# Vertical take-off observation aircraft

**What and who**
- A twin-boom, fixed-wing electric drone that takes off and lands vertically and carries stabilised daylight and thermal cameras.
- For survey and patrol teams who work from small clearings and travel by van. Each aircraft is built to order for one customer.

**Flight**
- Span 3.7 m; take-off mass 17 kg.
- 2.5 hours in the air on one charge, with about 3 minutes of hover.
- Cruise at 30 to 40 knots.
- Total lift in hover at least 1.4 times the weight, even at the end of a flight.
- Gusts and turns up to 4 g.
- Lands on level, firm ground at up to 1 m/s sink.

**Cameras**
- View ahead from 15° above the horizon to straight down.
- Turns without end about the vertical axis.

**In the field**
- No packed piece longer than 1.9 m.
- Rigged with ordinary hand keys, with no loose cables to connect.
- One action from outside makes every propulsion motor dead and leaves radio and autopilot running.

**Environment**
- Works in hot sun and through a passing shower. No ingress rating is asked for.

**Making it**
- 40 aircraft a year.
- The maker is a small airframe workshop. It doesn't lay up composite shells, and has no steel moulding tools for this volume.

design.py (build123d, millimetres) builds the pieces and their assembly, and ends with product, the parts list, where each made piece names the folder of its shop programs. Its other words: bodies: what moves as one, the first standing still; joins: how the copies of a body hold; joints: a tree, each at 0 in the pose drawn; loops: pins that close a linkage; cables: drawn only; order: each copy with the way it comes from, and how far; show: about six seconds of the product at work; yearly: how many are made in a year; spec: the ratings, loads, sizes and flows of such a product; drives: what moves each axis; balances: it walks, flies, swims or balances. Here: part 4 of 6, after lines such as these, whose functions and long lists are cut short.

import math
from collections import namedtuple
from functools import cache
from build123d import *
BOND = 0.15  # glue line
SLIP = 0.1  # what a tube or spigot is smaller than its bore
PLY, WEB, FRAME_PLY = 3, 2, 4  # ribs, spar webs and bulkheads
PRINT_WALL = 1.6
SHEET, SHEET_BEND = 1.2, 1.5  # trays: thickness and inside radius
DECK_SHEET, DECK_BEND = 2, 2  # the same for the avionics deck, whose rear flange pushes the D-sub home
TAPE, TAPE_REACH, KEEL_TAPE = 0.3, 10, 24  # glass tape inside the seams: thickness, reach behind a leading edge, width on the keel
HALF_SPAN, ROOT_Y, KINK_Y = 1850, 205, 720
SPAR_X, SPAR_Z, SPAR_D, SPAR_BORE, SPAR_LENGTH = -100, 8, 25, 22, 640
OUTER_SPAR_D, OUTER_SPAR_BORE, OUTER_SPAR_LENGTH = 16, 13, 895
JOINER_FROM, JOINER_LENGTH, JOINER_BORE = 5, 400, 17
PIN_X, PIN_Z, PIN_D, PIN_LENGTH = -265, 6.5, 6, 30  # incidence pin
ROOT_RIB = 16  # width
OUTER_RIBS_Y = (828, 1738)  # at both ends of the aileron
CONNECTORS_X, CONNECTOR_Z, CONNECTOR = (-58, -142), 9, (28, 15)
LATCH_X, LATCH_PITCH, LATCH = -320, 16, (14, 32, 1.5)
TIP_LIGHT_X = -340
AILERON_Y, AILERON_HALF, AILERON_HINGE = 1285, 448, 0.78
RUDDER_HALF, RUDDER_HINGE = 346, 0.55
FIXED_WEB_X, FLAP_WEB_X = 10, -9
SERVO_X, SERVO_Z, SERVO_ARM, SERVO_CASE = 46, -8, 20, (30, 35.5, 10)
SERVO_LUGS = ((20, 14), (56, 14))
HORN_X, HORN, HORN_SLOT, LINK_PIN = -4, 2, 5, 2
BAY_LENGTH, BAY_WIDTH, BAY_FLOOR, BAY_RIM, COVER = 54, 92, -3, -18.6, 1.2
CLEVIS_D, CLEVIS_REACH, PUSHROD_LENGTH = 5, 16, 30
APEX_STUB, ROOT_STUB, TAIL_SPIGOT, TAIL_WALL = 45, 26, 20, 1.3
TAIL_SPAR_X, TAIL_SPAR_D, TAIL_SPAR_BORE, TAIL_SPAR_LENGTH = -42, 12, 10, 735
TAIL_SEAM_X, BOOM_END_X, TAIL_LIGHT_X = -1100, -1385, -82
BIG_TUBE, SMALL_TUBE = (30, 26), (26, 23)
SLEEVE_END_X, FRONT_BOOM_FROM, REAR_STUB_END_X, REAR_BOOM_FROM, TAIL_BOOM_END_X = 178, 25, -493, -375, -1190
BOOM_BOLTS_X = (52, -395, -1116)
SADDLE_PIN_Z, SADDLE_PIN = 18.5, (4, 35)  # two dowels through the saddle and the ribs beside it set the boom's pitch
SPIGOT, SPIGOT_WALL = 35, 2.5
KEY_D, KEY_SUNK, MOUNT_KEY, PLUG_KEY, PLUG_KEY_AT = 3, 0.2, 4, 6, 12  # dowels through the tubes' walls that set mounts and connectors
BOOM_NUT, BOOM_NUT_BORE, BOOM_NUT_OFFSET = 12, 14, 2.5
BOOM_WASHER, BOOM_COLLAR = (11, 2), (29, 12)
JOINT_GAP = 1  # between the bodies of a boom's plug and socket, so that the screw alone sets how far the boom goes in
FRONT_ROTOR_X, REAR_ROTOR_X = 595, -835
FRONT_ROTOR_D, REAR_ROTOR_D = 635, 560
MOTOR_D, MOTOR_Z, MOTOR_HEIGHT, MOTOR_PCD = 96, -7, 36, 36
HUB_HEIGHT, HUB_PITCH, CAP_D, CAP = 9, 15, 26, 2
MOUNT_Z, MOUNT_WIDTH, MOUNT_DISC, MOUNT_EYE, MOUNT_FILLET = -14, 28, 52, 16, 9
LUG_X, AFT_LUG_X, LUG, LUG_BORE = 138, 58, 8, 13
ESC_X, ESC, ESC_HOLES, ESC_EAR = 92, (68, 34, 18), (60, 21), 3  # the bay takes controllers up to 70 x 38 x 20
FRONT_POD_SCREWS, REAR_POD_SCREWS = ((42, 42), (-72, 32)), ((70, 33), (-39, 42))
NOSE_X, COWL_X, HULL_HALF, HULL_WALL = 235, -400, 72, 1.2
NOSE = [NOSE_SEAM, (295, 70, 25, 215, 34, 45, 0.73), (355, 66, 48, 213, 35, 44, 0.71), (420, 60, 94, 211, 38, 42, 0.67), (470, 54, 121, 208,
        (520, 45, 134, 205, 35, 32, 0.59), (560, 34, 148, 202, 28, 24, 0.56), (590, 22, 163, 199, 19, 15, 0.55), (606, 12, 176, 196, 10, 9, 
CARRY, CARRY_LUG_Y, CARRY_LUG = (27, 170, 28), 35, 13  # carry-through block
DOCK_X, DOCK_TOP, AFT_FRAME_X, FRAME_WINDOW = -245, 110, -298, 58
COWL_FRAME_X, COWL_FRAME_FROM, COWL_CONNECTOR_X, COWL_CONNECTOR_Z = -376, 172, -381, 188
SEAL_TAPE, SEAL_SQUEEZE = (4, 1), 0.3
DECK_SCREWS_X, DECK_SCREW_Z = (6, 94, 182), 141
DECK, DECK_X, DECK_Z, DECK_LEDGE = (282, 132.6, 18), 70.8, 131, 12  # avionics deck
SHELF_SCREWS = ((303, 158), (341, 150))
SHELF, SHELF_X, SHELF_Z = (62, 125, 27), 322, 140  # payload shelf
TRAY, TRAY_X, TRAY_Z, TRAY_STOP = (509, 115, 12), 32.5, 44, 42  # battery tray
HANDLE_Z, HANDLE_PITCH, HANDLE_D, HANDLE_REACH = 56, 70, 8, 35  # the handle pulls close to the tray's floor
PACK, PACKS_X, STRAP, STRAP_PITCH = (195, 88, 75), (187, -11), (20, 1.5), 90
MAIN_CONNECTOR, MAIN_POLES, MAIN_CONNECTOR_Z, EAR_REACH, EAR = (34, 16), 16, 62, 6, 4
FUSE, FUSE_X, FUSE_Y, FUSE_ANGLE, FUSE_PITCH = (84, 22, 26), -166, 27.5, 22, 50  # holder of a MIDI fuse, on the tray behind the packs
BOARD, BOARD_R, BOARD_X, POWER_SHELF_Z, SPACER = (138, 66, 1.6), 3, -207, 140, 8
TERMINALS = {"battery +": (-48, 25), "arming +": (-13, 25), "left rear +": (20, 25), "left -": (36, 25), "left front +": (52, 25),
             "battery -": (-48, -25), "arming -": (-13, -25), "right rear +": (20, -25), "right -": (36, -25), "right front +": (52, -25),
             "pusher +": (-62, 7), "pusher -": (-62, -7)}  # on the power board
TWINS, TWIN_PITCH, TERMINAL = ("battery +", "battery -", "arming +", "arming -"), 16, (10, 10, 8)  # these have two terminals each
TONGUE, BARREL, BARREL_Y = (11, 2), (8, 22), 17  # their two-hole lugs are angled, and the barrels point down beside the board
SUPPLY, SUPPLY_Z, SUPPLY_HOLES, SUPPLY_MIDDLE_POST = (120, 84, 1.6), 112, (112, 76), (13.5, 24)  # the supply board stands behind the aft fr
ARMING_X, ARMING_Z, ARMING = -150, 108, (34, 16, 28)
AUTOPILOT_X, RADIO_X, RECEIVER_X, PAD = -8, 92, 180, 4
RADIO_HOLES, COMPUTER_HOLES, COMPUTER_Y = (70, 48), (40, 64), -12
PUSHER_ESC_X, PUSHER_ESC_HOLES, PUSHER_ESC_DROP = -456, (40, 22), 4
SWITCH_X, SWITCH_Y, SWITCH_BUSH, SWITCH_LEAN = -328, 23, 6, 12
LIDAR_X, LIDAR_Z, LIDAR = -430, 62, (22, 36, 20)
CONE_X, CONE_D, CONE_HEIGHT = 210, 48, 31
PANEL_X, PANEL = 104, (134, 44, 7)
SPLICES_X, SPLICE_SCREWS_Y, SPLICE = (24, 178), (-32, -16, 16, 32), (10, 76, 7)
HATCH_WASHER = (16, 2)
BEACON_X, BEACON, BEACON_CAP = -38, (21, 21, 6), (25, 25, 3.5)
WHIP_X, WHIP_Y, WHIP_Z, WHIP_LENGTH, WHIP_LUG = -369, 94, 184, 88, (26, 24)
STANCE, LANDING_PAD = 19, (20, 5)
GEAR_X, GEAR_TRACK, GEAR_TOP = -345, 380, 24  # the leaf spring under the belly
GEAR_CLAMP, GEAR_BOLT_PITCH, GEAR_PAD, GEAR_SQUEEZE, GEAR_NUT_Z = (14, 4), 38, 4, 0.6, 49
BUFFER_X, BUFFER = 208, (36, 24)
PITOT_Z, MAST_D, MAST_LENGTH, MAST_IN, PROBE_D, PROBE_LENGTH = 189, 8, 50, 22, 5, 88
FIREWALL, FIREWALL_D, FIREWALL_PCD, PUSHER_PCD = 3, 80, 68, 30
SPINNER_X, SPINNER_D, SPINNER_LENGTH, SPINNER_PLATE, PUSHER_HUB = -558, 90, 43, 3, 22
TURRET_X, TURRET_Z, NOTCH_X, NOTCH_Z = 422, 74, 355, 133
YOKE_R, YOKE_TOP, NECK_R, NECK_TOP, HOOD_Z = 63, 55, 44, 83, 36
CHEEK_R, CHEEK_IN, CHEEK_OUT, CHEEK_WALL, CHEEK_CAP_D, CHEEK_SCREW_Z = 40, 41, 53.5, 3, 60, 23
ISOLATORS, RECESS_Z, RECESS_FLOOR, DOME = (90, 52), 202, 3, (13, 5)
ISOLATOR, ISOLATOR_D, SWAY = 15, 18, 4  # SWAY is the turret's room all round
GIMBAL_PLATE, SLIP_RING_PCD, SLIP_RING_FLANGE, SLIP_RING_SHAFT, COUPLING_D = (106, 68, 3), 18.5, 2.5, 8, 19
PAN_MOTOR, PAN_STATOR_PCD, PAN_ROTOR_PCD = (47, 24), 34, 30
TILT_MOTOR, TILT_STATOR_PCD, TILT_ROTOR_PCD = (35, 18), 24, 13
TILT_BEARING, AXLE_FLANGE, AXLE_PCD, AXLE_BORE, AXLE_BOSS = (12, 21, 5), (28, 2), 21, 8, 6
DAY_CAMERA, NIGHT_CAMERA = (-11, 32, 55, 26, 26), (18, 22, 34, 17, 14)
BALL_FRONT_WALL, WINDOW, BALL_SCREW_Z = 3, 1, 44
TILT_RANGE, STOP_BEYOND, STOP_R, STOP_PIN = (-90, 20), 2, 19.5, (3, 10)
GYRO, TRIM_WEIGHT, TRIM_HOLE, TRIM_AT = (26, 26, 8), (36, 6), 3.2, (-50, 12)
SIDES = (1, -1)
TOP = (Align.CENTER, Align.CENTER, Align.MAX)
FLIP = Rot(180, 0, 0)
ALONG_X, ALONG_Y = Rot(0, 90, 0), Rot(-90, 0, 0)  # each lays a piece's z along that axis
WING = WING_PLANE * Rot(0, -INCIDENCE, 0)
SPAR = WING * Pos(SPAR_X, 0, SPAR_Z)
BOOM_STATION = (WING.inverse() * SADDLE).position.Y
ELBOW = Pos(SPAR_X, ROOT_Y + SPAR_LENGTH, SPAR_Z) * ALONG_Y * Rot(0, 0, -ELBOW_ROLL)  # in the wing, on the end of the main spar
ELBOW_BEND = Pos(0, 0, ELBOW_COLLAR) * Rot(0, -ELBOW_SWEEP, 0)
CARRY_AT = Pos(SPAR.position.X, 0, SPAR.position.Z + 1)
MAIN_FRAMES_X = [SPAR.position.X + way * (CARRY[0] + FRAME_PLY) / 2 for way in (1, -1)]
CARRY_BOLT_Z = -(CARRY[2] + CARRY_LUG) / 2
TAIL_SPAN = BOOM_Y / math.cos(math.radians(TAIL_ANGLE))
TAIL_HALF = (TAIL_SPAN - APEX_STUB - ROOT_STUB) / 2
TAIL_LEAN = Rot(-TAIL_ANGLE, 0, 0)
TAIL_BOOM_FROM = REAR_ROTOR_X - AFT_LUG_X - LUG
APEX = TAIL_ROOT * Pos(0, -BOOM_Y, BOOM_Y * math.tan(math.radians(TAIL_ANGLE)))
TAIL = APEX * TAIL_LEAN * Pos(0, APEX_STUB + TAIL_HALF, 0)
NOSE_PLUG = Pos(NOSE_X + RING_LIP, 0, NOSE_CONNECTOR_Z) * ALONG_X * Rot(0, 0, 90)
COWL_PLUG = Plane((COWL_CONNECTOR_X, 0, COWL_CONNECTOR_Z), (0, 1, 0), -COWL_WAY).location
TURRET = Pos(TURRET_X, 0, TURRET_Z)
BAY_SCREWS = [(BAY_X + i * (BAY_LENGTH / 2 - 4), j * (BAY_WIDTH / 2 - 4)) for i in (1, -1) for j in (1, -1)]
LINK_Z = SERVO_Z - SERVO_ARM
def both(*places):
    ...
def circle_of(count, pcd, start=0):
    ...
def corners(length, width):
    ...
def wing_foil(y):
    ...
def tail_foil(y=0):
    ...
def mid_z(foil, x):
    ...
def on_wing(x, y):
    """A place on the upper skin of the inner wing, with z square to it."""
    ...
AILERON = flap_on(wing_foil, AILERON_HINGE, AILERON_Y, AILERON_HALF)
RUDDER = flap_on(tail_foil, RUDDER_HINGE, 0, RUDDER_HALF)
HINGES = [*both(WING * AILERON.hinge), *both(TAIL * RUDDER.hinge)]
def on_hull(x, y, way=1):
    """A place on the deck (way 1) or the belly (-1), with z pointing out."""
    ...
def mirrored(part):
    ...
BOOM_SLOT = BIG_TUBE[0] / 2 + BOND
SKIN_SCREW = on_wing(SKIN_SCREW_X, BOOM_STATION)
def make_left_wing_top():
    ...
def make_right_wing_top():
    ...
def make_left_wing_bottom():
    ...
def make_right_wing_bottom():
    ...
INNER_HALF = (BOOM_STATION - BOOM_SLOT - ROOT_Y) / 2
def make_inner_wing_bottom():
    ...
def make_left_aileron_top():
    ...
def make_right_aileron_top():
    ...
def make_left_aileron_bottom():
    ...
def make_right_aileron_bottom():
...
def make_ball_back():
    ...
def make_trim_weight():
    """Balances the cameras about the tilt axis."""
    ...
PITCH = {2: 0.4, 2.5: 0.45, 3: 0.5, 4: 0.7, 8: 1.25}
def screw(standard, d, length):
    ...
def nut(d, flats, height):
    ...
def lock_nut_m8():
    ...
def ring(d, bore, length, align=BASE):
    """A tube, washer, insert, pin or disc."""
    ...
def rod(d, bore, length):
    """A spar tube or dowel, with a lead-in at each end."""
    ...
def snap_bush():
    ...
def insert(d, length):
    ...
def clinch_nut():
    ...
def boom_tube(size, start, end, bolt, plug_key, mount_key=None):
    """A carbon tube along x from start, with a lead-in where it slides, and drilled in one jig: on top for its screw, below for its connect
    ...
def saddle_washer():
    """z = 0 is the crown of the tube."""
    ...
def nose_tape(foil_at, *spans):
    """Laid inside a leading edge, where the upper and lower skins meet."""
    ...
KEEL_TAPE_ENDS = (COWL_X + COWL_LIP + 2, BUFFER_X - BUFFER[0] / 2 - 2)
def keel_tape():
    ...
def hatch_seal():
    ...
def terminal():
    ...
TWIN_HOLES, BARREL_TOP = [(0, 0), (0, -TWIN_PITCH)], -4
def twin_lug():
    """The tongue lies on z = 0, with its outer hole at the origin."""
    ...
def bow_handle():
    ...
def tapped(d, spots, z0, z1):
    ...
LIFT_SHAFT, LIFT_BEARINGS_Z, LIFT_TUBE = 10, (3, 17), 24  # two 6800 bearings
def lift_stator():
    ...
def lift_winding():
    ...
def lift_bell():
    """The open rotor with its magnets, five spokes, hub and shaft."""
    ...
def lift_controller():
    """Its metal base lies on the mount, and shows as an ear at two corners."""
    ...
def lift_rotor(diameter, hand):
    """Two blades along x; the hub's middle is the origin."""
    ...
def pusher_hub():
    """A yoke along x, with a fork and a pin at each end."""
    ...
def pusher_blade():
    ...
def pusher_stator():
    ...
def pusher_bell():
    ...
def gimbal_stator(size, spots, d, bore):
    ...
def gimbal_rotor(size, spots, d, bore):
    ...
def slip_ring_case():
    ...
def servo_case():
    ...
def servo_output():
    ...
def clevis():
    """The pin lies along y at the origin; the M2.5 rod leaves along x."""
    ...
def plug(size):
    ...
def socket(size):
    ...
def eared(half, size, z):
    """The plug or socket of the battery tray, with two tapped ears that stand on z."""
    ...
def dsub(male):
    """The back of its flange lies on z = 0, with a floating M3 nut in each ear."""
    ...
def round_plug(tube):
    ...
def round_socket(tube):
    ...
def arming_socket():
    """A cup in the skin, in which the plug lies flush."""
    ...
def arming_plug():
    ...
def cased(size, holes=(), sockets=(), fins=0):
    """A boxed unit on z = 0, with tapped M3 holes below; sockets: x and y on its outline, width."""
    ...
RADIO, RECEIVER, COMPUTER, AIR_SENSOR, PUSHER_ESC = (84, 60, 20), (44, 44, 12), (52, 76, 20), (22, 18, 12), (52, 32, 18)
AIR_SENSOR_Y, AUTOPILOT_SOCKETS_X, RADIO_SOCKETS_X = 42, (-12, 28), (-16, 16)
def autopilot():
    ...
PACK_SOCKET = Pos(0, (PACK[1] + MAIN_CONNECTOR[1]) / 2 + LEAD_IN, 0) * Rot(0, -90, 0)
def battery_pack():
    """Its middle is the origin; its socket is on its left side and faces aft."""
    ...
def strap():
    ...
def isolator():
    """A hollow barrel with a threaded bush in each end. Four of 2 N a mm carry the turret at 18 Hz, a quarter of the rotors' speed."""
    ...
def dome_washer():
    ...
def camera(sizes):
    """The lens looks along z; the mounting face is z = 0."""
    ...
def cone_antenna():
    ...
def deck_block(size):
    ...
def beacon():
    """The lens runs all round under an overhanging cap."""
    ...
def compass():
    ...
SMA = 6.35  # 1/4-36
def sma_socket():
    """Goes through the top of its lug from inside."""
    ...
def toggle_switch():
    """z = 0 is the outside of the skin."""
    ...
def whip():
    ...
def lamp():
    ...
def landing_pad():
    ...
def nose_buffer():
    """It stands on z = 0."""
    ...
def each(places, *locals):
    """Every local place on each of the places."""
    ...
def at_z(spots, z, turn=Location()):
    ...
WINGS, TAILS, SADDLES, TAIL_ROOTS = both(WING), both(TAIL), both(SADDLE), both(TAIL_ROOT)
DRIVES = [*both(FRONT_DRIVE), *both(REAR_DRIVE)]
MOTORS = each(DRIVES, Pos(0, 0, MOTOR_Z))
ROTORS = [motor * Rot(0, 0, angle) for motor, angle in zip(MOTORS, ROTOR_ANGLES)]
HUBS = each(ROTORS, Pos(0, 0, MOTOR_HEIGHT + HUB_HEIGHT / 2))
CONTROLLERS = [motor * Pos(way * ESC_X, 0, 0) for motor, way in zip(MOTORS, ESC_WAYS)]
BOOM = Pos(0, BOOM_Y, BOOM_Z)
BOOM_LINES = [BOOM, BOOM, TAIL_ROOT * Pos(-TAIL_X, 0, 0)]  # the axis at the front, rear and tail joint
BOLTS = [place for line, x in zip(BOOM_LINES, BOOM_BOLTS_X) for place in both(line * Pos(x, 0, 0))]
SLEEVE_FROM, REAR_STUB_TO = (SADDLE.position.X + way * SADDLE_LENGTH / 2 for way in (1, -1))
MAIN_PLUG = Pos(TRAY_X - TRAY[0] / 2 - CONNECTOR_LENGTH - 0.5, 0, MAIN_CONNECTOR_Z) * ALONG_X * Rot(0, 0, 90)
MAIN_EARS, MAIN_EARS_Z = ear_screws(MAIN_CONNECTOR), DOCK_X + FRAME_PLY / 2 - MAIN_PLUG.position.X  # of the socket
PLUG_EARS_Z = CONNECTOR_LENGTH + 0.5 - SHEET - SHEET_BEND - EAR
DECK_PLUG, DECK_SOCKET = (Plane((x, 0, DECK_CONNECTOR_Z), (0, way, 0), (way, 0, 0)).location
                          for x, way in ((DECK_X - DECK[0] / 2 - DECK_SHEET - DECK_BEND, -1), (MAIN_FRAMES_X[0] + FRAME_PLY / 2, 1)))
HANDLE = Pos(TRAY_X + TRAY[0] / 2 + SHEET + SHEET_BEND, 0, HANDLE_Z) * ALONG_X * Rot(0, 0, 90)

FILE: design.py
PACKS = [Pos(x, 0, TRAY_Z + SHEET + PACK[2] / 2) * turn for x, turn in zip(PACKS_X, (Location(), FLIP))]  # the rear one lies on its back, with its socket on the right
TWIN_LUGS = [Pos(BOARD_X + x, y, BOARD_Z + BOARD[2] + TERMINAL[2]) * Rot(0, 0, 180 * (y < 0)) for x, y in (TERMINALS[name] for name in TWINS)]
SUPPLY_AT = Plane((AFT_FRAME_X - FRAME_PLY / 2 - SPACER, 0, SUPPLY_Z), (0, -1, 0), (-1, 0, 0)).location
GEAR_CLAMPS = both(Pos(GEAR_X, GEAR_CLAMP_Y, GEAR_CLAMP_Z))
# Where the connectors in the booms mate, with z toward the plug
JOINT_ENDS = [(FRONT_BOOM_FROM, 1), (REAR_STUB_END_X, -1), (TAIL_BOOM_END_X, -1)]
BOOM_JOINTS = [line * Pos(x, 0, 0) * Rot(0, way * 90, 0) for line, (x, way) in zip(BOOM_LINES, JOINT_ENDS)]
KEYED_JOINTS = [both(joint * Rot(0, 0, 90)) for joint in BOOM_JOINTS]  # the flat of each key faces outboard, so a boom fits only its own side
BOOM_PLUGS = [each(joint, Pos(0, 0, JOINT_GAP)) for joint in KEYED_JOINTS]
SOCKET_KEYS_X, PLUG_KEYS_X = ([x + way * reach for x, way in JOINT_ENDS] for reach in (-PLUG_KEY_AT, JOINT_GAP + PLUG_KEY_AT))
SOCKET_KEYS, PLUG_KEYS = ([place for line, x, tube in zip(BOOM_LINES, keys_x, tubes) for place in both(line * Pos(x, 0, KEY_SUNK - tube[0] / 2))]
                          for keys_x, tubes in ((SOCKET_KEYS_X, (BIG_TUBE, SMALL_TUBE, SMALL_TUBE)), (PLUG_KEYS_X, (SMALL_TUBE, BIG_TUBE, BIG_TUBE))))
MOUNT_KEYS = [drive * lug_key(place, tube[0] - 2 * KEY_SUNK) * FLIP for drive, lugs in zip(DRIVES, (FRONT_LUGS, FRONT_LUGS, REAR_LUGS, REAR_LUGS)) for place, tube in lugs]
FRONT_BOOM_TO, REAR_BOOM_END_X = FRONT_ROTOR_X - LUG_X - LUG, REAR_ROTOR_X + LUG_X + LUG
INNER_TAPE = (ROOT_Y + ROOT_RIB + 1, BOOM_STATION - BOOM_SLOT - 1)
OUTER_TAPE = (BOOM_STATION + BOOM_SLOT + 1, KINK_Y, HALF_SPAN - PLY - 1)
TAIL_TAPE_HALF = TAIL_HALF - TAIL_SPIGOT - 1
ARMING_AT = on_section(ARMING_X, ARMING_Z, HULL_HALF)
WHIPS = both(Pos(WHIP_X, WHIP_Y, WHIP_Z))
LATCHES = both(WING * on_wing(LATCH_X, ROOT_Y))
PITOT = Pos(NOSE[-1][0], 0, PITOT_Z) * ALONG_X
SPINNER = PUSHER * Pos(0, 0, SPINNER_AT)
PUSHER_YOKE = SPINNER * Pos(0, 0, SPINNER_PLATE + PUSHER_HUB / 2) * FLIP * Rot(0, 0, 90)
BLADES = [PUSHER_YOKE * Rot(0, 0, 180), PUSHER_YOKE]
DECK_TOP, SHELF_TOP = DECK_Z + DECK_SHEET, SHELF_Z + SHEET
PAN, TILT = TURRET * Pos(0, 0, PLATE_Z) * FLIP, TURRET * LEFT_CHEEK * FLIP
GLUE_LINE = Pos(0, 0, BOND / 2)
SLIP_RING = TURRET * Pos(0, 0, PLATE_Z + GIMBAL_PLATE[2])
AXLE = TURRET * RIGHT_CHEEK * Pos(0, 0, AXLE_BOSS) * FLIP
CHEEKS = both(TURRET * on_section(0, 0, CHEEK_OUT))
GYRO_AT = BALL_FRONT * Pos(-DAY_CAMERA[0], 0, -BALL_FRONT_WALL - DAY_CAMERA[2]) * FLIP  # on the back of the day camera
PROBE_IN = 30


def web_places(hinges, x):
    """A web is flat, so the right side takes the same piece, turned end for end."""
    return [hinge * Pos(x + WEB / 2, 0, 0) * Rot(0, 0, 90 - side * 90) for hinge, side in zip(hinges, SIDES)]


if __name__ == "__main__":
    inner_rib, rudder_rib, longeron, sill = make_inner_rib(), make_ruddervator_rib(), make_longeron(), make_hatch_sill()
    m3_insert, outer_tape = insert(3, 5), nose_tape(wing_foil, *OUTER_TAPE)
    copies = lambda places, piece: [place * piece for place in places]
    assembly = Compound(children=[
        # fuselage
        Location() * make_left_fuselage_half(),  # Left fuselage half-1
        Location() * make_right_fuselage_half(),  # Right fuselage half-1
        Location() * keel_tape(),  # Keel tape-1
        Pos(MAIN_FRAMES_X[0], 0, 0) * make_front_main_frame(),  # Front main frame-1
        Pos(MAIN_FRAMES_X[1], 0, 0) * make_rear_main_frame(),  # Rear main frame-1
        Pos(DOCK_X, 0, 0) * make_dock_frame(),  # Dock frame-1
        Pos(AFT_FRAME_X, 0, 0) * make_aft_frame(),  # Aft frame-1
        Pos(COWL_FRAME_X, 0, 0) * make_cowl_frame(),  # Cowl frame-1
        COWL_PLUG * socket(CONNECTOR),  # Cowl socket-1
        *copies(both(Pos(0, HULL_HALF - HULL_WALL - SLIP - FRAME_PLY / 2, DECK_SCREW_Z)), longeron),  # Longeron
        *copies(both(Pos(0, HULL_HALF - HULL_WALL - SLIP - DECK_LEDGE / 2, DECK_Z)), make_deck_ledge()),  # Deck ledge
        Location() * make_left_battery_rail(),  # Left battery rail-1
        Location() * make_right_battery_rail(),  # Right battery rail-1
        CARRY_AT * make_carry_through(),  # Carry-through-1
        *copies(both(CARRY_AT * Pos(CARRY[0] / 2 + FRAME_PLY + 0.8, CARRY_LUG_Y, CARRY_BOLT_Z) * ALONG_X), screw("ISO4762", 4, 45)),  # Frame bolt
        *copies(each(both(CARRY_AT * Pos(0, CARRY_LUG_Y, CARRY_BOLT_Z)), *[Rot(0, way * 90, 0) * Pos(0, 0, CARRY[0] / 2 + FRAME_PLY) for way in (1, -1)]), ring(9, 4.3, 0.8)),  # Frame washer
        *copies(both(CARRY_AT * Pos(-CARRY[0] / 2 - FRAME_PLY - 0.8, CARRY_LUG_Y, CARRY_BOLT_Z) * Rot(0, -90, 0)), nut(4, 7, 5)),  # Frame nut
        *copies(both(CARRY_AT * JOINER_SEAT), rod(SPAR_BORE - SLIP, JOINER_BORE, JOINER_LENGTH)),  # Wing joiner
        WINGS[0] * make_left_stub(),  # Left stub-1
        WINGS[1] * make_right_stub(),  # Right stub-1
        *copies(both(*[WING * on_section(x, CONNECTOR_Z, ROOT_Y) for x in CONNECTORS_X]), socket(CONNECTOR)),  # Wing socket
        *copies(both(WING * on_wing(LATCH_X, ROOT_Y - LATCH_PITCH / 2), WING * on_wing(LATCH_X, ROOT_Y + LATCH_PITCH / 2)), insert(3, 4)),  # Latch insert
        *copies(LATCHES, make_wing_latch()),  # Wing latch
        *copies(each(LATCHES, *at_z(circle_of(2, LATCH_PITCH, 90), LATCH[2])), screw("ISO7380", 3, 6)),  # Latch screw
        Location() * make_nose_ring(),  # Nose ring-1
        *copies(each(nose_screws(), Pos(0, 0, -NOSE_INSERT_DEPTH)), insert(4, 6)),  # Nose insert
        *copies(at_z(TRAY_SCREWS, TRAY_Z), m3_insert),  # Tray insert
        *copies([SILLS[0], SILLS[1] * Rot(0, 0, 180)], sill),  # Hatch sill
        *copies(HATCH_SCREWS, m3_insert),  # Hatch insert
        Location() * hatch_seal(),  # Hatch seal-1
        Location() * make_hatch(),  # Hatch-1
        *copies(each(HATCH_SCREWS[:2], Pos(0, 0, HATCH_BOSS[0])), make_hatch_washer()),  # Hatch washer
        *copies(each(HATCH_SCREWS[:2], Pos(0, 0, HATCH_BOSS[0] + HATCH_WASHER[1])), screw("ISO7380", 3, 20)),  # Hatch screw
        HATCH_SCREWS[2] * Pos(0, 0, HATCH_BOSS[2]) * screw("ISO7380", 3, 16),  # Rear hatch screw-1
        *copies([on_hull(x, 0) for x in SPLICES_X], make_deck_splice()),  # Deck splice
        *copies(splice_screws(), screw("TAPPING", 2.2, 6.5)),  # Splice screw
        Location() * make_landing_skid(),  # Landing skid-1
        Location() * make_gear_doubler(),  # Gear doubler-1
        Pos(GEAR_X, 0, 0) * make_gear_spring(),  # Gear spring-1
        *copies(GEAR_CLAMPS, make_gear_clamp()),  # Gear clamp
        *copies(GEAR_CLAMPS, make_gear_pad()),  # Gear pad
        *copies(at_z(GEAR_BOLTS, GEAR_CLAMP_Z - GEAR_CLAMP[1], FLIP), screw("ISO7380", 4, 45)),  # Gear screw
        *copies(at_z(GEAR_BOLTS, GEAR_NUT_Z), ring(9, 4.3, 0.8)),  # Gear washer
        *copies(at_z(GEAR_BOLTS, GEAR_NUT_Z + 0.8), nut(4, 7, 5)),  # Gear nut
        *copies(both(Pos(GEAR_X, GEAR_TRACK / 2, GEAR_SOLE)), landing_pad()),  # Landing pad
        on_hull(BUFFER_X, 0, -1) * nose_buffer(),  # Nose buffer-1
        NOSE_PLUG * socket(CONNECTOR),  # Nose socket-1
        # power and avionics
        Pos(0, 0, POWER_SHELF_Z) * make_power_shelf(),  # Power shelf-1
        *copies(at_z(BOARD_SCREWS, POWER_SHELF_Z + FRAME_PLY) + each([SUPPLY_AT], *at_z(SUPPLY_POSTS, -SPACER)), nut(3, 5.5, SPACER)),  # Board spacer
        *copies(at_z(BOARD_SCREWS, POWER_SHELF_Z, FLIP) + each([SUPPLY_AT], *at_z(SUPPLY_POSTS, -SPACER - FRAME_PLY, FLIP)), screw("ISO7380", 3, 8)),  # Spacer screw
        Pos(BOARD_X, 0, BOARD_Z) * make_power_board(),  # Power board-1
        *copies(each(TWIN_LUGS, *at_z(TWIN_HOLES, -TERMINAL[2])), terminal()),  # Twin terminal
        *copies(TWIN_LUGS, twin_lug()),  # Twin lug
        *copies(each(TWIN_LUGS, *at_z(TWIN_HOLES, TONGUE[1])), screw("ISO7380", 4, 8)),  # Lug screw
        SUPPLY_AT * make_supply_board(),  # Supply board-1
        *copies(at_z(BOARD_SCREWS, BOARD_Z + BOARD[2]) + each([SUPPLY_AT], *at_z(SUPPLY_POSTS, SUPPLY[2])), screw("ISO7380", 3, 5)),  # Board screw
        MAIN_PLUG * eared(socket, MAIN_CONNECTOR, MAIN_EARS_Z),  # Main socket-1
        DECK_SOCKET * dsub(male=False),  # Deck socket-1
        *copies(each([MAIN_PLUG], *at_z(MAIN_EARS, MAIN_EARS_Z - FRAME_PLY, FLIP)) + each([DECK_SOCKET], *at_z(DSUB_SCREWS, -FRAME_PLY, FLIP)), screw("ISO7380", 3, 8)),  # Dock screw
        ARMING_AT * arming_socket(),  # Arming socket-1
        ARMING_AT * arming_plug(),  # Arming plug-1
        switches()[0] * toggle_switch(),  # Pusher switch-1
        switches()[1] * toggle_switch(),  # Master switch-1
        *copies(switches(), nut(SWITCH_BUSH, 10, 3.2)),  # Switch nut
        Pos(TRAY_X, 0, TRAY_Z) * make_battery_tray(),  # Battery tray-1
        HANDLE * bow_handle(),  # Tray handle-1
        *copies(each([HANDLE], *at_z(HANDLE_SCREWS, -SHEET, FLIP)), screw("ISO7380", 4, 8)),  # Handle screw
        HANDLE * Pos(0, 0, -SHEET - PAD) * make_pack_pad(),  # Pack pad-1
        MAIN_PLUG * eared(plug, MAIN_CONNECTOR, PLUG_EARS_Z),  # Main plug-1
        DECK_PLUG * dsub(male=True),  # Deck plug-1
        *copies(each([MAIN_PLUG], *at_z(MAIN_EARS, PLUG_EARS_Z + EAR + SHEET)) + each([DECK_PLUG], *at_z(DSUB_SCREWS, -DECK_SHEET, FLIP)), screw("ISO7380", 3, 5)),  # Ear screw
        FUSE_AT * cased(FUSE, FUSE_SCREWS),  # Main fuse-1
        *copies(each([FUSE_AT], *at_z(FUSE_SCREWS, -SHEET, FLIP)), screw("ISO7380", 3, 6)),  # Fuse screw
        *copies(PACKS, battery_pack()),  # Battery pack
        *copies(each(PACKS, PACK_SOCKET), plug(MAIN_CONNECTOR)),  # Pack plug
        *copies([Pos(x, 0, TRAY_Z) for x in STRAPS_X], strap()),  # Battery strap
        *copies(at_z(TRAY_SCREWS, TRAY_Z + SHEET), screw("ISO7380", 3, 6)),  # Tray screw
        Pos(DECK_X, 0, DECK_Z) * make_avionics_deck(),  # Avionics deck-1
        *copies(both(*[on_section(x, DECK_SCREW_Z, DECK[1] / 2 - DECK_SHEET) * FLIP for x in DECK_SCREWS_X]), clinch_nut()),  # Deck nut
        *copies(both(*[on_section(x, DECK_SCREW_Z, HULL_HALF) for x in DECK_SCREWS_X]), screw("ISO7380", 4, 10)),  # Deck screw
        Pos(AUTOPILOT_X, 0, DECK_TOP) * make_autopilot_pad(),  # Autopilot pad-1
        Pos(AUTOPILOT_X, 0, DECK_TOP + PAD) * autopilot(),  # Autopilot-1
        Pos(RADIO_X, 0, DECK_TOP) * cased(RADIO, corners(*RADIO_HOLES), [(x, side * RADIO[1] / 2, 18) for x in RADIO_SOCKETS_X for side in SIDES], 9),  # Radio-1
        *copies(at_z(RADIO_SCREWS, DECK_Z, FLIP), screw("ISO7380", 3, 6)),  # Radio screw
        Pos(RECEIVER_X, 0, DECK_TOP) * cased(RECEIVER, (), [(x, RECEIVER[1] / 2, 10) for x in (-10, 10)]),  # Satellite receiver-1
        on_hull(CONE_X, 0) * GLUE_LINE * cone_antenna(),  # Satellite antenna-1
        on_hull(PANEL_X, 0) * GLUE_LINE * deck_block(PANEL),  # Telemetry antenna-1
        on_hull(BEACON_X, 0) * GLUE_LINE * beacon(),  # Beacon-1
        *copies([Pos(WHIP_X, side * (HULL_HALF + SLIP), WHIP_Z) * Rot(0, 0, 90 - side * 90) for side in SIDES], make_whip_lug()),  # Whip lug
        *copies(WHIPS, sma_socket()),  # Antenna socket
        *copies(WHIPS, nut(SMA, 8, 2)),  # Antenna nut
        *copies(each(WHIPS, Pos(0, 0, 2)), whip()),  # Whip antenna
        # cowl and pusher
        pusher_esc_seat() * Pos(0, 0, -PUSHER_ESC_DROP) * FLIP * cased(PUSHER_ESC, corners(*PUSHER_ESC_HOLES), (), 5),  # Pusher controller-1
        *copies(each([pusher_esc_seat()], *at_z(corners(*PUSHER_ESC_HOLES), 0)), screw("ISO7380", 3, 8)),  # Pusher controller screw
        Location() * make_cowl(),  # Cowl-1
        COWL_PLUG * plug(CONNECTOR),  # Cowl plug-1
        cowl_plate_seat() * GLUE_LINE * make_cowl_plate(),  # Cowl plate-1
        *copies(cowl_screws(), screw("TAPPING", 2.9, 9.5)),  # Cowl screw
        Pos(LIDAR_X, 0, LIDAR_Z) * cased(LIDAR),  # Height sensor-1
        *copies(each([PUSHER], *at_z(FIREWALL_SCREWS, 0)), m3_insert),  # Firewall insert
        PUSHER * make_firewall(),  # Firewall-1
        *copies(each([PUSHER], *at_z(FIREWALL_SCREWS, FIREWALL)), screw("ISO7380", 3, 8)),  # Firewall screw
        PUSHER * pusher_stator(),  # Pusher stator-1
        PUSHER * pusher_bell(),  # Pusher bell-1
        *copies(each([PUSHER], *at_z(PUSHER_SCREWS, 0, FLIP)), screw("ISO7380", 4, 8)),  # Pusher motor screw
        SPINNER * make_spinner_plate(),  # Spinner plate-1
        PUSHER_YOKE * pusher_hub(),  # Pusher propeller-1
        *copies(BLADES, pusher_blade()),  # Pusher blade
        SPINNER * Pos(0, 0, SPINNER_PLATE + PUSHER_HUB) * ring(16, 8.4, 1.6),  # Pusher washer-1
        SPINNER * Pos(0, 0, SPINNER_PLATE + PUSHER_HUB + 1.6) * lock_nut_m8(),  # Pusher nut-1
        SPINNER * make_spinner(),  # Spinner-1
        SPINNER * Pos(0, 0, SPINNER_LENGTH - 3) * screw("ISO7380", 3, 10),  # Spinner screw-1
        # nose
        Location() * make_nose(),  # Nose-1
        *copies(nose_screws(), screw("ISO7380", 4, 8)),  # Nose screw
        NOSE_PLUG * plug(CONNECTOR),  # Nose plug-1
        PITOT * make_pitot_mast(),  # Pitot mast-1
        PITOT * Pos(0, 0, MAST_LENGTH - PROBE_IN) * ring(PROBE_D, 1.5, PROBE_LENGTH + PROBE_IN),  # Pitot probe-1
        Pos(SHELF_X, 0, SHELF_Z) * make_payload_shelf(),  # Payload shelf-1
        *copies(both(*[on_section(x, z, SHELF[1] / 2 - SHEET) * FLIP for x, z in SHELF_SCREWS]), clinch_nut()),  # Shelf nut
        *copies(shelf_screws(), screw("ISO7380", 4, 10)),  # Shelf screw
        Pos(SHELF_X, COMPUTER_Y, SHELF_TOP) * cased(COMPUTER, corners(*COMPUTER_HOLES), [(end * COMPUTER[0] / 2, y, 12) for end in (1, -1) for y in (-12, 12)], 11),  # Payload computer-1
        *copies(at_z(COMPUTER_SCREWS, SHELF_Z, FLIP), screw("ISO7380", 3, 6)),  # Computer screw
        Pos(SHELF_X, AIR_SENSOR_Y, SHELF_TOP) * cased(AIR_SENSOR, (), [(-AIR_SENSOR[0] / 2, 0, 8)]),  # Airspeed sensor-1
        # turret
        *copies(at_z(ISOLATOR_SPOTS, RECESS_Z), dome_washer()),  # Sealing washer
        *copies(at_z(ISOLATOR_SPOTS, RECESS_Z + DOME[1]), screw("ISO7380", 4, 12)),  # Turret bolt
        *copies(at_z(ISOLATOR_SPOTS, RECESS_Z - RECESS_FLOOR - ISOLATOR), isolator()),  # Isolator
        *copies(at_z(ISOLATOR_SPOTS, TURRET_Z + PLATE_Z, FLIP), screw("ISO7380", 4, 8)),  # Isolator screw
        TURRET * Pos(0, 0, PLATE_Z) * make_gimbal_plate(),  # Gimbal plate-1
        PAN * gimbal_stator(PAN_MOTOR, PAN_STATOR_SCREWS, 3, 13),  # Pan stator-1

        PAN * gimbal_rotor(PAN_MOTOR, PAN_ROTOR_SCREWS, 3, 13),  # Pan rotor-1
        *copies(each([SLIP_RING], *at_z(PAN_STATOR_SCREWS, 0)), screw("ISO7380", 3, 6)),  # Pan stator screw
        SLIP_RING * slip_ring_case(),  # Slip ring case-1
        SLIP_RING * Pos(0, 0, -4.1) * ring(SLIP_RING_SHAFT, 0, 25.9, TOP),  # Slip ring rotor-1
        *copies(each([SLIP_RING], *at_z(SLIP_RING_SCREWS, SLIP_RING_FLANGE)), screw("ISO7045", 2, 5)),  # Slip ring screw
        TURRET * make_yoke(),  # Yoke-1
        TURRET * Pos(0, 0, NECK_TOP - CHEEK_WALL) * make_slip_ring_coupling(),  # Slip ring coupling-1
        *copies(each([TURRET], *at_z(PAN_ROTOR_SCREWS, NECK_TOP - CHEEK_WALL, FLIP)), screw("ISO7380", 3, 6)),  # Pan rotor screw
        TILT * gimbal_stator(TILT_MOTOR, TILT_STATOR_SCREWS, 2.5, 5),  # Tilt stator-1
        TILT * gimbal_rotor(TILT_MOTOR, TILT_ROTOR_SCREWS, 2.5, 5),  # Tilt rotor-1
        *copies(each([TURRET * LEFT_CHEEK], *at_z(TILT_STATOR_SCREWS, CHEEK_WALL)), screw("ISO7380", 2.5, 6)),  # Tilt stator screw
        *copies(each([TURRET * MOTOR_SEAT], *at_z(TILT_ROTOR_SCREWS, -CHEEK_WALL, FLIP)), screw("ISO7380", 2.5, 6)),  # Tilt rotor screw
        AXLE * make_tilt_axle(),  # Tilt axle-1
        *copies(each([AXLE], *at_z(AXLE_SCREWS, -AXLE_FLANGE[1], FLIP)), screw("TAPPING", 2.2, 6.5)),  # Axle screw
        AXLE * Pos(0, 0, -AXLE_FLANGE[1]) * snap_bush(),  # Axle bush-1
        AXLE * Pos(0, 0, AXLE_SHOULDER) * ring(14.9, TILT_BEARING[0], TILT_BEARING[2]),  # Tilt bearing inner-1
        AXLE * Pos(0, 0, AXLE_SHOULDER) * ring(TILT_BEARING[1], 14.96, TILT_BEARING[2]),  # Tilt bearing outer-1
        TURRET * STOP * FLIP * ring(STOP_PIN[0], 0, STOP_PIN[1]),  # Tilt stop-1
        *copies(CHEEKS, make_cheek_cap()),  # Cheek cap
        *copies(each(CHEEKS, *at_z(CAP_SCREWS, PRINT_WALL)), screw("TAPPING", 2.2, 6.5)),  # Cheek screw
        TURRET * make_ball_front(),  # Ball front-1
        TURRET * make_ball_back(),  # Ball back-1
        TURRET * TRIM * make_trim_weight(),  # Trim weight-1
        TURRET * TRIM * Pos(0, 0, TRIM_WEIGHT[1]) * screw("TAPPING", 2.9, 13),  # Trim screw-1
        TURRET * GYRO_AT * cased(GYRO),  # Gimbal controller-1
        *copies([TURRET * place * Pos(0, 0, 2.5) for place in BALL_SCREWS], screw("TAPPING", 2.9, 9.5)),  # Ball screw
        TURRET * BALL_FRONT * Pos(0, 0, -BALL_FRONT_WALL) * camera(DAY_CAMERA),  # Day camera-1
        TURRET * BALL_FRONT * Pos(0, 0, -BALL_FRONT_WALL) * camera(NIGHT_CAMERA),  # Thermal camera-1
        *copies(each([TURRET * BALL_FRONT], *at_z(camera_screws(DAY_CAMERA) + camera_screws(NIGHT_CAMERA), 0)), screw("ISO7045", 2, 6)),  # Camera screw
        TURRET * BALL_FRONT * Pos(-DAY_CAMERA[0], 0, 0) * ring(DAY_CAMERA[4], 0, WINDOW, TOP),  # Day window-1
        TURRET * BALL_FRONT * Pos(-NIGHT_CAMERA[0], 0, 0) * ring(NIGHT_CAMERA[4], 0, WINDOW, TOP),  # Thermal window-1
        # wings
        WINGS[0] * make_left_wing_top(),  # Left wing top-1
        WINGS[1] * make_right_wing_top(),  # Right wing top-1
        WINGS[0] * make_left_wing_bottom(),  # Left wing bottom-1
        WINGS[1] * make_right_wing_bottom(),  # Right wing bottom-1
        *copies(both(WING * Pos(0, ROOT_Y + INNER_HALF, 0)), make_inner_wing_bottom()),  # Inner wing bottom
        *copies(both(SPAR * on_section(0, 0, ROOT_Y)), rod(SPAR_D, SPAR_BORE, SPAR_LENGTH)),  # Main spar
        *copies(both(WING * ELBOW), make_spar_elbow()),  # Spar elbow
        *copies(both(WING * ELBOW * ELBOW_BEND), rod(OUTER_SPAR_D, OUTER_SPAR_BORE, OUTER_SPAR_LENGTH)),  # Outer spar
        *copies(both(WING * Pos(0, sum(INNER_TAPE) / 2, 0)), nose_tape(wing_foil, *(y - sum(INNER_TAPE) / 2 for y in INNER_TAPE))),  # Inner wing tape
        WINGS[0] * outer_tape,  # Left wing tape-1
        WINGS[1] * mirrored(outer_tape),  # Right wing tape-1
        *copies(both(WING * Pos(0, ROOT_Y + ROOT_RIB / 2, 0)), make_root_rib()),  # Root rib
        *copies(both(*[WING * on_section(x, CONNECTOR_Z, ROOT_Y) for x in CONNECTORS_X]), plug(CONNECTOR)),  # Wing plug
        *copies(both(WING * on_section(PIN_X, PIN_Z, ROOT_Y + ROOT_RIB - PIN_LENGTH)), rod(PIN_D, 0, PIN_LENGTH)),  # Incidence pin
        *copies(both(*[WING * Pos(0, y, 0) for y in INNER_RIBS_Y]), inner_rib),  # Inner rib
        *copies(both(WING * Pos(0, OUTER_RIBS_Y[0], 0)), make_outer_rib_a()),  # Outer rib A
        *copies(both(WING * Pos(0, OUTER_RIBS_Y[1], 0)), make_outer_rib_b()),  # Outer rib B
        WINGS[0] * make_left_inner_core(),  # Left inner core-1
        WINGS[1] * make_right_inner_core(),  # Right inner core-1
        WINGS[0] * make_left_middle_core(),  # Left middle core-1
        WINGS[1] * make_right_middle_core(),  # Right middle core-1
        WINGS[0] * make_left_outer_core(),  # Left outer core-1
        WINGS[1] * make_right_outer_core(),  # Right outer core-1
        *copies(both(WING * Pos(0, BOOM_STATION, 0)), make_boom_bridge()),  # Boom bridge
        *copies(both(WING * SKIN_SCREW), screw("TAPPING", 2.2, 6.5)),  # Skin screw
        *copies(both(WING * COMPASS_AT), compass()),  # Compass
        *copies(both(WING * Pos(0, HALF_SPAN - PLY / 2, 0)), make_tip_rib()),  # Tip rib
        *copies(both(WING * on_section(TIP_LIGHT_X, mid_z(wing_foil(HALF_SPAN), TIP_LIGHT_X), HALF_SPAN - PLY - 1)), lamp()),  # Tip light
        *copies(web_places(HINGES[:2], FIXED_WEB_X), make_wing_web()),  # Wing web
        *copies(both(WING * strip_place(AILERON)), make_aileron_hinge()),  # Aileron hinge
        WINGS[0] * make_left_aileron_top(),  # Left aileron top-1
        WINGS[1] * make_right_aileron_top(),  # Right aileron top-1
        WINGS[0] * make_left_aileron_bottom(),  # Left aileron bottom-1
        WINGS[1] * make_right_aileron_bottom(),  # Right aileron bottom-1
        *copies(web_places(HINGES[:2], FLAP_WEB_X - WEB), make_aileron_web()),  # Aileron web
        *copies(both(WING * AILERON.hinge * Pos(0, WEB / 2 - AILERON_HALF, 0)), make_aileron_inner_rib()),  # Aileron inner rib
        *copies(both(WING * AILERON.hinge * Pos(0, AILERON_HALF - WEB / 2, 0)), make_aileron_outer_rib()),  # Aileron outer rib
        *copies(HINGES[:2], make_aileron_horn()),  # Aileron horn
        # tail
        APEX * make_tail_apex(),  # Tail apex-1
        APEX * Pos(TAIL_LIGHT_X, 0, TAIL_LIGHT_Z) * lamp(),  # Tail light-1
        TAIL_ROOTS[0] * make_left_tail_root(),  # Left tail root-1
        TAIL_ROOTS[1] * make_right_tail_root(),  # Right tail root-1
        *copies(both(APEX * TAIL_LEAN * on_section(TAIL_SPAR_X, 0, TAIL_SPAN - TAIL_SPAR_LENGTH - BIG_TUBE[0] / 2 - 0.5)), rod(TAIL_SPAR_D, TAIL_SPAR_BORE, TAIL_SPAR_LENGTH)),  # Tail spar
        *copies(TAILS, make_tail_core()),  # Tail core
        *copies(web_places(HINGES[2:], FIXED_WEB_X), make_tail_web()),  # Tail web
        *copies(TAILS, make_tail_outer_skin()),  # Tail outer skin
        *copies(TAILS, make_tail_inner_skin()),  # Tail inner skin
        *copies(TAILS, nose_tape(tail_foil, -TAIL_TAPE_HALF, TAIL_TAPE_HALF)),  # Tail tape
        *copies(both(TAIL * strip_place(RUDDER)), make_ruddervator_hinge()),  # Ruddervator hinge
        *copies(TAILS, make_ruddervator_outer_skin()),  # Ruddervator outer skin
        *copies(TAILS, make_ruddervator_inner_skin()),  # Ruddervator inner skin
        *copies(web_places(HINGES[2:], FLAP_WEB_X - WEB), make_ruddervator_web()),  # Ruddervator web
        *copies(each(HINGES[2:], *[Pos(0, way * (RUDDER_HALF - WEB / 2), 0) for way in SIDES]), rudder_rib),  # Ruddervator rib
        *copies(HINGES[2:], make_ruddervator_horn()),  # Ruddervator horn
        # servos and links
        *copies(HINGES, make_servo_bay()),  # Servo bay
        *copies(HINGES, servo_case()),  # Servo case
        *copies(HINGES, servo_output()),  # Servo arm
        *copies(each(HINGES, *at_z(SERVO_LUGS, SERVO_Z - 2, FLIP)), screw("TAPPING", 2.2, 6.5)),  # Servo screw
        *copies(each(HINGES, Pos(0, 0, BAY_RIM)), make_servo_cover()),  # Servo cover
        *copies(each(HINGES, *at_z(BAY_SCREWS, BAY_RIM - COVER, FLIP)), screw("TAPPING", 2.2, 6.5)),  # Cover screw
        *copies(each(HINGES, Pos((SERVO_X + HORN_X + PUSHROD_LENGTH) / 2, 0, LINK_Z) * ALONG_X), ring(2.5, 0, PUSHROD_LENGTH, TOP)),  # Pushrod
        *copies(each(HINGES, Pos(SERVO_X, 0, LINK_Z) * Rot(0, 0, 180), Pos(HORN_X, 0, LINK_Z)), clevis()),  # Clevis
        *copies(each(HINGES, Pos(SERVO_X - CLEVIS_REACH, 0, LINK_Z) * Rot(0, -90, 0), Pos(HORN_X + CLEVIS_REACH, 0, LINK_Z) * ALONG_X), nut(2.5, 5, 2)),  # Rod nut
        *copies(each(HINGES, *[on_section(x, LINK_Z, -CLEVIS_D / 2) for x in (SERVO_X, HORN_X)]), ring(LINK_PIN, 0, CLEVIS_D)),  # Clevis pin
        # booms and lift drives
        *copies(SADDLES, make_boom_saddle()),  # Boom saddle
        *copies(each(SADDLES, *each(SADDLE_PINS, Pos(0, 0, -SADDLE_PIN[1] / 2))), ring(SADDLE_PIN[0], 0, SADDLE_PIN[1])),  # Saddle dowel
        *copies(both(BOOM * Pos(SLEEVE_FROM, 0, 0)), boom_tube(BIG_TUBE, SLEEVE_FROM, SLEEVE_END_X, BOOM_BOLTS_X[0], SOCKET_KEYS_X[0])),  # Front sleeve
        *copies(both(BOOM * Pos(FRONT_BOOM_FROM, 0, 0)), boom_tube(SMALL_TUBE, FRONT_BOOM_FROM, FRONT_BOOM_TO, BOOM_BOLTS_X[0], PLUG_KEYS_X[0], FRONT_BOOM_TO - SPIGOT / 2)),  # Front boom
        *copies(both(BOOM * Pos(REAR_STUB_END_X, 0, 0)), boom_tube(SMALL_TUBE, REAR_STUB_END_X, REAR_STUB_TO, BOOM_BOLTS_X[1], SOCKET_KEYS_X[1])),  # Rear stub tube
        *copies(both(BOOM * Pos(REAR_BOOM_FROM + JOINT_GAP, 0, 0) * ALONG_X), make_boom_collar()),  # Boom collar
        *copies(both(BOOM * Pos(REAR_BOOM_END_X, 0, 0)), boom_tube(BIG_TUBE, REAR_BOOM_END_X, REAR_BOOM_FROM, BOOM_BOLTS_X[1], PLUG_KEYS_X[1], REAR_BOOM_END_X + SPIGOT / 2)),  # Rear boom
        *copies(both(BOOM_LINES[2] * Pos(TAIL_BOOM_END_X, 0, 0)), boom_tube(SMALL_TUBE, TAIL_BOOM_END_X, TAIL_BOOM_FROM, BOOM_BOLTS_X[2], SOCKET_KEYS_X[2], TAIL_BOOM_FROM - SPIGOT / 2)),  # Tail boom
        *copies(KEYED_JOINTS[0], round_socket(BIG_TUBE)),  # Large boom socket
        *copies(BOOM_PLUGS[1], round_plug(BIG_TUBE)),  # Large boom plug
        *copies(KEYED_JOINTS[1] + KEYED_JOINTS[2], round_socket(SMALL_TUBE)),  # Small boom socket
        *copies(BOOM_PLUGS[0] + BOOM_PLUGS[2], round_plug(SMALL_TUBE)),  # Small boom plug
        *copies(SOCKET_KEYS, ring(KEY_D, 0, PLUG_KEY)),  # Socket dowel
        *copies(PLUG_KEYS, ring(KEY_D, 0, PLUG_KEY)),  # Plug dowel
        *copies(MOUNT_KEYS, ring(KEY_D, 0, MOUNT_KEY)),  # Mount dowel
        *copies(each(BOLTS, Rot(0, -90, 0) * Pos(0, 0, -BOOM_NUT / 2)), make_boom_nut()),  # Boom nut
        *copies(each(BOLTS, Pos(0, 0, BIG_TUBE[0] / 2)), saddle_washer()),  # Boom washer
        *copies(each(BOLTS, Pos(0, 0, BIG_TUBE[0] / 2 + BOOM_WASHER[1])), screw("ISO7380", 4, 12)),  # Boom bolt
        *copies(DRIVES[:2], make_front_motor_mount()),  # Front motor mount
        *copies(DRIVES[2:], make_rear_motor_mount()),  # Rear motor mount
        *copies(DRIVES[:2], make_front_pod_top()),  # Front pod top
        *copies(DRIVES[:2], make_front_pod_bottom()),  # Front pod bottom
        *copies(DRIVES[2:], make_rear_pod_top()),  # Rear pod top
        *copies(DRIVES[2:], make_rear_pod_bottom()),  # Rear pod bottom
        *copies(each(DRIVES[:2], *at_z(pod_screws(FRONT_POD_SCREWS), POD_SCREW_Z, FLIP)) + each(DRIVES[2:], *at_z(pod_screws(REAR_POD_SCREWS), POD_SCREW_Z, FLIP)), screw("TAPPING", 2.9, 13)),  # Pod screw
        *copies(CONTROLLERS, lift_controller()),  # Lift controller
        *copies(each(CONTROLLERS, *at_z(ESC_SCREWS, ESC_EAR)), screw("ISO7380", 3, 8)),  # Lift controller screw
        *copies(MOTORS, lift_stator()),  # Lift stator
        *copies(MOTORS, lift_winding()),  # Lift winding
        *copies(each(MOTORS, *[Pos(0, 0, z) for z in LIFT_BEARINGS_Z]), ring(19, LIFT_SHAFT, 5)),  # Lift bearing
        *copies(each(DRIVES, *at_z(MOTOR_SCREWS, MOUNT_Z, FLIP)), screw("ISO10642", 4, 12)),  # Lift motor screw
        *copies(ROTORS, lift_bell()),  # Lift bell
        HUBS[0] * lift_rotor(FRONT_ROTOR_D, -1),  # Front left rotor-1
        HUBS[1] * lift_rotor(FRONT_ROTOR_D, 1),  # Front right rotor-1
        HUBS[2] * lift_rotor(REAR_ROTOR_D, 1),  # Rear left rotor-1
        HUBS[3] * lift_rotor(REAR_ROTOR_D, -1),  # Rear right rotor-1
        *copies(each(HUBS, Pos(0, 0, HUB_HEIGHT / 2)), make_rotor_cap()),  # Rotor cap
        *copies(each(HUBS, *at_z(HUB_SCREWS, HUB_HEIGHT / 2 + CAP)), screw("ISO7380", 4, 18)),  # Rotor screw
    ])
    assembly.position = (0, 0, STANCE)


# ---------------------------------------------------------------- product

GREY, BLACK, TAN, BRIGHT = "#5b6079 paint", "#23242c paint", "#a99a86 plastic", "stainless steel"
CARBON, CARBON_DENSITY, TAPE_DENSITY = "#1f2026 plastic", 1.55e-3, 1.7e-3
HANDS = ("left", "right")
ROTOR_NAMES = [f"{end} {hand} rotor" for end in ("front", "rear") for hand in HANDS]
FLAP_NAMES = [f"{hand} {flap}" for flap in ("aileron", "ruddervator") for hand in HANDS]
BLADE_NAMES = [f"{hand} blade" for hand in HANDS]
X, Y, Z, AFT, RIGHT, DOWN = (1, 0, 0), (0, 1, 0), (0, 0, 1), (-1, 0, 0), (0, -1, 0), (0, 0, -1)


def made(material, finish, *names):
    return {name: {"folder": name.lower().replace(" ", "_").replace("-", "_"), "material": material, "finish": finish} for name in names}


def standard(size, *names):
    return {name: {"bought": size, "finish": BRIGHT} for name in names}


def unit(description, grams, finish="black plastic", material="plastic", **more):
    return {"bought": description, "grams": grams, "finish": finish, "material": material, **more}


def carbon_tube(size, length, state="cut to length", finish=CARBON):
    grams = round(math.pi / 4 * (size[0] ** 2 - size[1] ** 2) * length * CARBON_DENSITY)
    return unit(f"carbon tube {size[0]:g} x {size[1]:g} x {length:.0f}, {state}", grams, finish, "carbon fibre")


def glass_tape(width, length):
    return unit(f"glass tape {width} mm in epoxy, {length:.0f} long", round(width * length * TAPE * TAPE_DENSITY), "#cfd6b8 plastic", "glass fibre", flexible=True)


def handed(*names):
    return [f"{hand.title()} {name}" for name in names for hand in HANDS]


def of(name, count=1, group=0):
    """The names of a piece's copies, where they come in groups of count."""
    return [f"{name}-{group * count + n + 1}" for n in range(count)]


def one(*names, group=0):
    return [f"{name}-{group + 1}" for name in names]


def xyz(vector, digits=3):
    return [round(v, digits) for v in Vector(vector)]


def spot(place, *local):
    return xyz((place * Pos(*local)).position)


def standing(point, digits=3):
    """A point of the aircraft, measured from the ground that it stands on."""
    return xyz(Vector(point) + (0, 0, STANCE), digits)


def way(place, local=Z):
    return xyz((place * Pos(local)).position - place.position, 6)


LIFT_MOTOR = "outrunner motor 96 mm, 180 rpm/V, 44 V 1.5 kW, with Hall sensor"
PUSHER_MOTOR = "outrunner motor 50 mm, 200 rpm/V, 44 V 1.2 kW, with Hall sensor"
PUSHER_PROPELLER = "folding carbon pusher propeller 16 x 10, with return springs"
SERVO = "digital wing servo 10 mm, 7.4 V 2 A, 1 N m"
PAN_UNIT, TILT_UNIT = (f"hollow-shaft gimbal motor {size[0]} mm, 12 V, with encoder and driver" for size in (PAN_MOTOR, TILT_MOTOR))
SLIP_RING_UNIT = "capsule slip ring 12.4 mm, 12 ways of 2 A"
DECK_UNIT = "floating D-sub 36W4 {}, shell 5, 32 signal and 4 coaxial contacts"
DARK, ALLOY = "blackened steel", "aluminium"
GROUND_TUBE = (SMALL_TUBE[0] - SLIP, SMALL_TUBE[1])
INNER_END, OUTER_END = "ground to h9, chamfered, drilled, its sliding end unpainted", "bore H9, chamfered, drilled"

pieces = {
    **made("PC", GREY, *handed("fuselage half", "wing top", "wing bottom", "aileron top", "aileron bottom"), "Inner wing bottom",
           "Tail outer skin", "Tail inner skin", "Ruddervator outer skin", "Ruddervator inner skin"),
    **made("plywood", "plywood", "Front main frame", "Rear main frame", "Dock frame", "Aft frame", "Cowl frame", "Longeron", "Deck ledge", "Power shelf", "Inner rib", "Outer rib A", "Outer rib B",
           "Wing web", "Tail web", "Aileron web", "Ruddervator web"),
    **made("plywood", GREY, "Tip rib", "Aileron inner rib", "Aileron outer rib", "Ruddervator rib"),
    **made("PA12", GREY, *handed("stub", "tail root"), "Nose", "Cowl", "Hatch", "Landing skid", "Whip lug", "Tail apex", "Servo cover", "Boom collar",
           "Front pod top", "Front pod bottom", "Rear pod top", "Rear pod bottom"),
    **made("PA12", BLACK, "Spinner", "Yoke", "Cheek cap", "Ball front", "Ball back"),
    **made("PA12", "grey plastic", "Nose ring", "Hatch sill", "Deck splice", "Root rib", "Boom bridge", "Servo bay", "Gear doubler", *handed("battery rail")),
    **made("aluminium 7075-T6", "aluminium", "Carry-through", "Boom saddle", "Front motor mount", "Rear motor mount", "Tilt axle", "Spar elbow", "Boom nut", "Gear spring", "Gear clamp"),
    **made("aluminium 6061-T6", "aluminium", "Rotor cap", "Hatch washer", "Cowl plate", "Pitot mast", "Wing latch", "Aileron horn", "Ruddervator horn", "Firewall", "Gimbal plate"),
    **made("aluminium 6061-T6", "black anodised aluminium", "Spinner plate"),
    **made("aluminium 5052-H32", "aluminium", "Battery tray", "Avionics deck", "Payload shelf"),
    **made("fabric", "#c9b458 plastic", "Aileron hinge", "Ruddervator hinge"),
    **made("brass C360", "brass", "Trim weight"),
    **made("foam", "black plastic", "Autopilot pad", "Pack pad", "Slip ring coupling"),
    **made("foam", "#9db8d2 plastic", *handed("inner core", "middle core", "outer core"), "Tail core"),
    **made("rubber EPDM", "black rubber", "Gear pad"),
    **made("FR4", "green plastic", "Power board", "Supply board"),
    "Wing joiner": carbon_tube((SPAR_BORE - SLIP, JOINER_BORE), JOINER_LENGTH, "ground to h9"),
    "Main spar": carbon_tube((SPAR_D, SPAR_BORE), SPAR_LENGTH, "bore H9"),
    "Outer spar": carbon_tube((OUTER_SPAR_D, OUTER_SPAR_BORE), OUTER_SPAR_LENGTH),
    "Tail spar": carbon_tube((TAIL_SPAR_D, TAIL_SPAR_BORE), TAIL_SPAR_LENGTH),
    "Front sleeve": carbon_tube(BIG_TUBE, SLEEVE_END_X - SLEEVE_FROM, OUTER_END, GREY),
    "Front boom": carbon_tube(GROUND_TUBE, FRONT_BOOM_TO - FRONT_BOOM_FROM, INNER_END, GREY),
    "Rear stub tube": carbon_tube(GROUND_TUBE, REAR_STUB_TO - REAR_STUB_END_X, INNER_END, GREY),
    "Rear boom": carbon_tube(BIG_TUBE, REAR_BOOM_FROM - REAR_BOOM_END_X, OUTER_END, GREY),
    "Tail boom": carbon_tube(GROUND_TUBE, TAIL_BOOM_FROM - TAIL_BOOM_END_X, INNER_END, GREY),
    "Keel tape": glass_tape(KEEL_TAPE, KEEL_TAPE_ENDS[1] - KEEL_TAPE_ENDS[0]),
    "Inner wing tape": glass_tape(30, INNER_TAPE[1] - INNER_TAPE[0]),
    **{name: glass_tape(30, OUTER_TAPE[-1] - OUTER_TAPE[0]) for name in handed("wing tape")},
    "Tail tape": glass_tape(25, 2 * TAIL_TAPE_HALF),
    "Hatch seal": unit("self-adhesive EPDM foam tape {} x {}".format(*SEAL_TAPE), 0.4, "black rubber", "foam"),
    "Lift stator": unit(LIFT_MOTOR, 60, DARK, ALLOY, threads=tapped(4, MOTOR_SCREWS, 0, 6.5)),
    "Lift winding": unit(LIFT_MOTOR, 115, "copper", "copper"),
    "Lift bearing": unit(LIFT_MOTOR, 5, BRIGHT, "bearing steel"),
    "Lift bell": unit(LIFT_MOTOR, 100, DARK, ALLOY, threads=tapped(4, HUB_SCREWS, MOTOR_HEIGHT, MOTOR_HEIGHT - 9)),
    "Lift controller": unit("brushless speed controller 63 V 60 A, with input capacitors and clamp", 70, DARK, ALLOY),
    "Front left rotor": unit("carbon propeller 25 x 8 clockwise", 58, GREY, "carbon fibre"),
    "Front right rotor": unit("carbon propeller 25 x 8 anticlockwise", 58, GREY, "carbon fibre"),
    "Rear left rotor": unit("carbon propeller 22 x 7 anticlockwise", 46, GREY, "carbon fibre"),
    "Rear right rotor": unit("carbon propeller 22 x 7 clockwise", 46, GREY, "carbon fibre"),
    "Pusher stator": unit(PUSHER_MOTOR, 190, DARK, "steel", threads=tapped(4, PUSHER_SCREWS, FIREWALL, FIREWALL + 6.5)),
    "Pusher bell": unit(PUSHER_MOTOR, 140, DARK, "steel", threads=[
        *tapped(3, [(0, 0)], SPINNER_AT + SHAFT_END, SPINNER_AT + SHAFT_END - 9),
        {"male": True, "d": 8, "pitch": PITCH[8], "from": [0, 0, SPINNER_AT + SHAFT_END], "to": [0, 0, SPINNER_AT + PUSHER_HUB]}]),
    "Pusher propeller": unit(PUSHER_PROPELLER, 32, DARK, ALLOY),
    "Pusher blade": unit(PUSHER_PROPELLER, 16, CARBON, "carbon fibre"),
    "Pusher controller": unit("brushless speed controller 63 V 40 A, finned, with input capacitors and clamp", 65, DARK, ALLOY, threads=tapped(3, corners(*PUSHER_ESC_HOLES), 0, 6.5)),
    "Servo case": unit(SERVO, 27, DARK, ALLOY),
    "Servo arm": unit(SERVO, 3, "aluminium", ALLOY),
    "Clevis": unit("clevis M2.5, 2 mm pin", 2, BRIGHT, "steel", threads=[{"male": False, "d": 2.5, "pitch": PITCH[2.5], "from": [CLEVIS_REACH, 0, 0], "to": [CLEVIS_REACH / 2, 0, 0]}]),
    "Pan stator": unit(PAN_UNIT, 55, DARK, ALLOY, threads=tapped(3, PAN_STATOR_SCREWS, 0, 5)),
    "Pan rotor": unit(PAN_UNIT, 45, DARK, ALLOY, threads=tapped(3, PAN_ROTOR_SCREWS, PAN_MOTOR[1], PAN_MOTOR[1] - 4.5)),
    "Tilt stator": unit(TILT_UNIT, 26, DARK, ALLOY, threads=tapped(2.5, TILT_STATOR_SCREWS, 0, 5)),
    "Tilt rotor": unit(TILT_UNIT, 22, DARK, ALLOY, threads=tapped(2.5, TILT_ROTOR_SCREWS, TILT_MOTOR[1], TILT_MOTOR[1] - 4.5)),
    "Slip ring case": unit(SLIP_RING_UNIT, 7),
    "Slip ring rotor": unit(SLIP_RING_UNIT, 3),
    "Day camera": unit("zoom camera block 12 V 3 W", 110, threads=tapped(2, camera_screws(DAY_CAMERA), 0, -4.5)),
    "Thermal camera": unit("thermal camera core 640 x 512, 1 W", 32, threads=tapped(2, camera_screws(NIGHT_CAMERA), 0, -4.5)),
    "Gimbal controller": unit("gimbal controller with three-axis gyro and two-channel video encoder, 12 V 2 W", 10, DARK, ALLOY),
    "Day window": unit("coated glass window 26 x 1", 1.3, "#16202e plastic", "glass"),
    "Thermal window": unit("germanium window 14 x 1", 0.8, "#3a3f45 plastic", "glass"),
    "Axle bush": unit("nylon cable bush 8 mm", 0.4, material="nylon"),
    "Isolator": unit(f"hollow silicone camera damper {ISOLATOR_D} x {ISOLATOR}, 2 N/mm, M4 both ends", 4, "black rubber", "brass and silicone",
                     threads=[*tapped(4, [(0, 0)], 0, 5.5), *tapped(4, [(0, 0)], ISOLATOR, ISOLATOR - 5.5)]),
    "Battery pack": unit("lithium-ion pack 6S 22 V 27 Ah with protection board, thermistor and socket", 2500, "#2f5fa8 plastic"),
    "Pack plug": unit("latching two-pole battery plug 200 A", 22, "#d9a520 plastic"),
    "Battery strap": unit("hook-and-loop strap 20 mm", 6, material="fabric", flexible=True),

    "Tray handle": unit(f"aluminium bow handle {HANDLE_D} mm, M4 holes {HANDLE_PITCH} apart", 15, DARK, ALLOY, threads=tapped(4, HANDLE_SCREWS, 0, 10)),
    "Main plug": unit("floating battery plug 200 A", 26, "#d9a520 plastic", threads=tapped(3, MAIN_EARS, PLUG_EARS_Z + EAR, PLUG_EARS_Z)),
    "Main socket": unit("floating battery socket 200 A", 26, "#d9a520 plastic", threads=tapped(3, MAIN_EARS, MAIN_EARS_Z, MAIN_EARS_Z + EAR)),
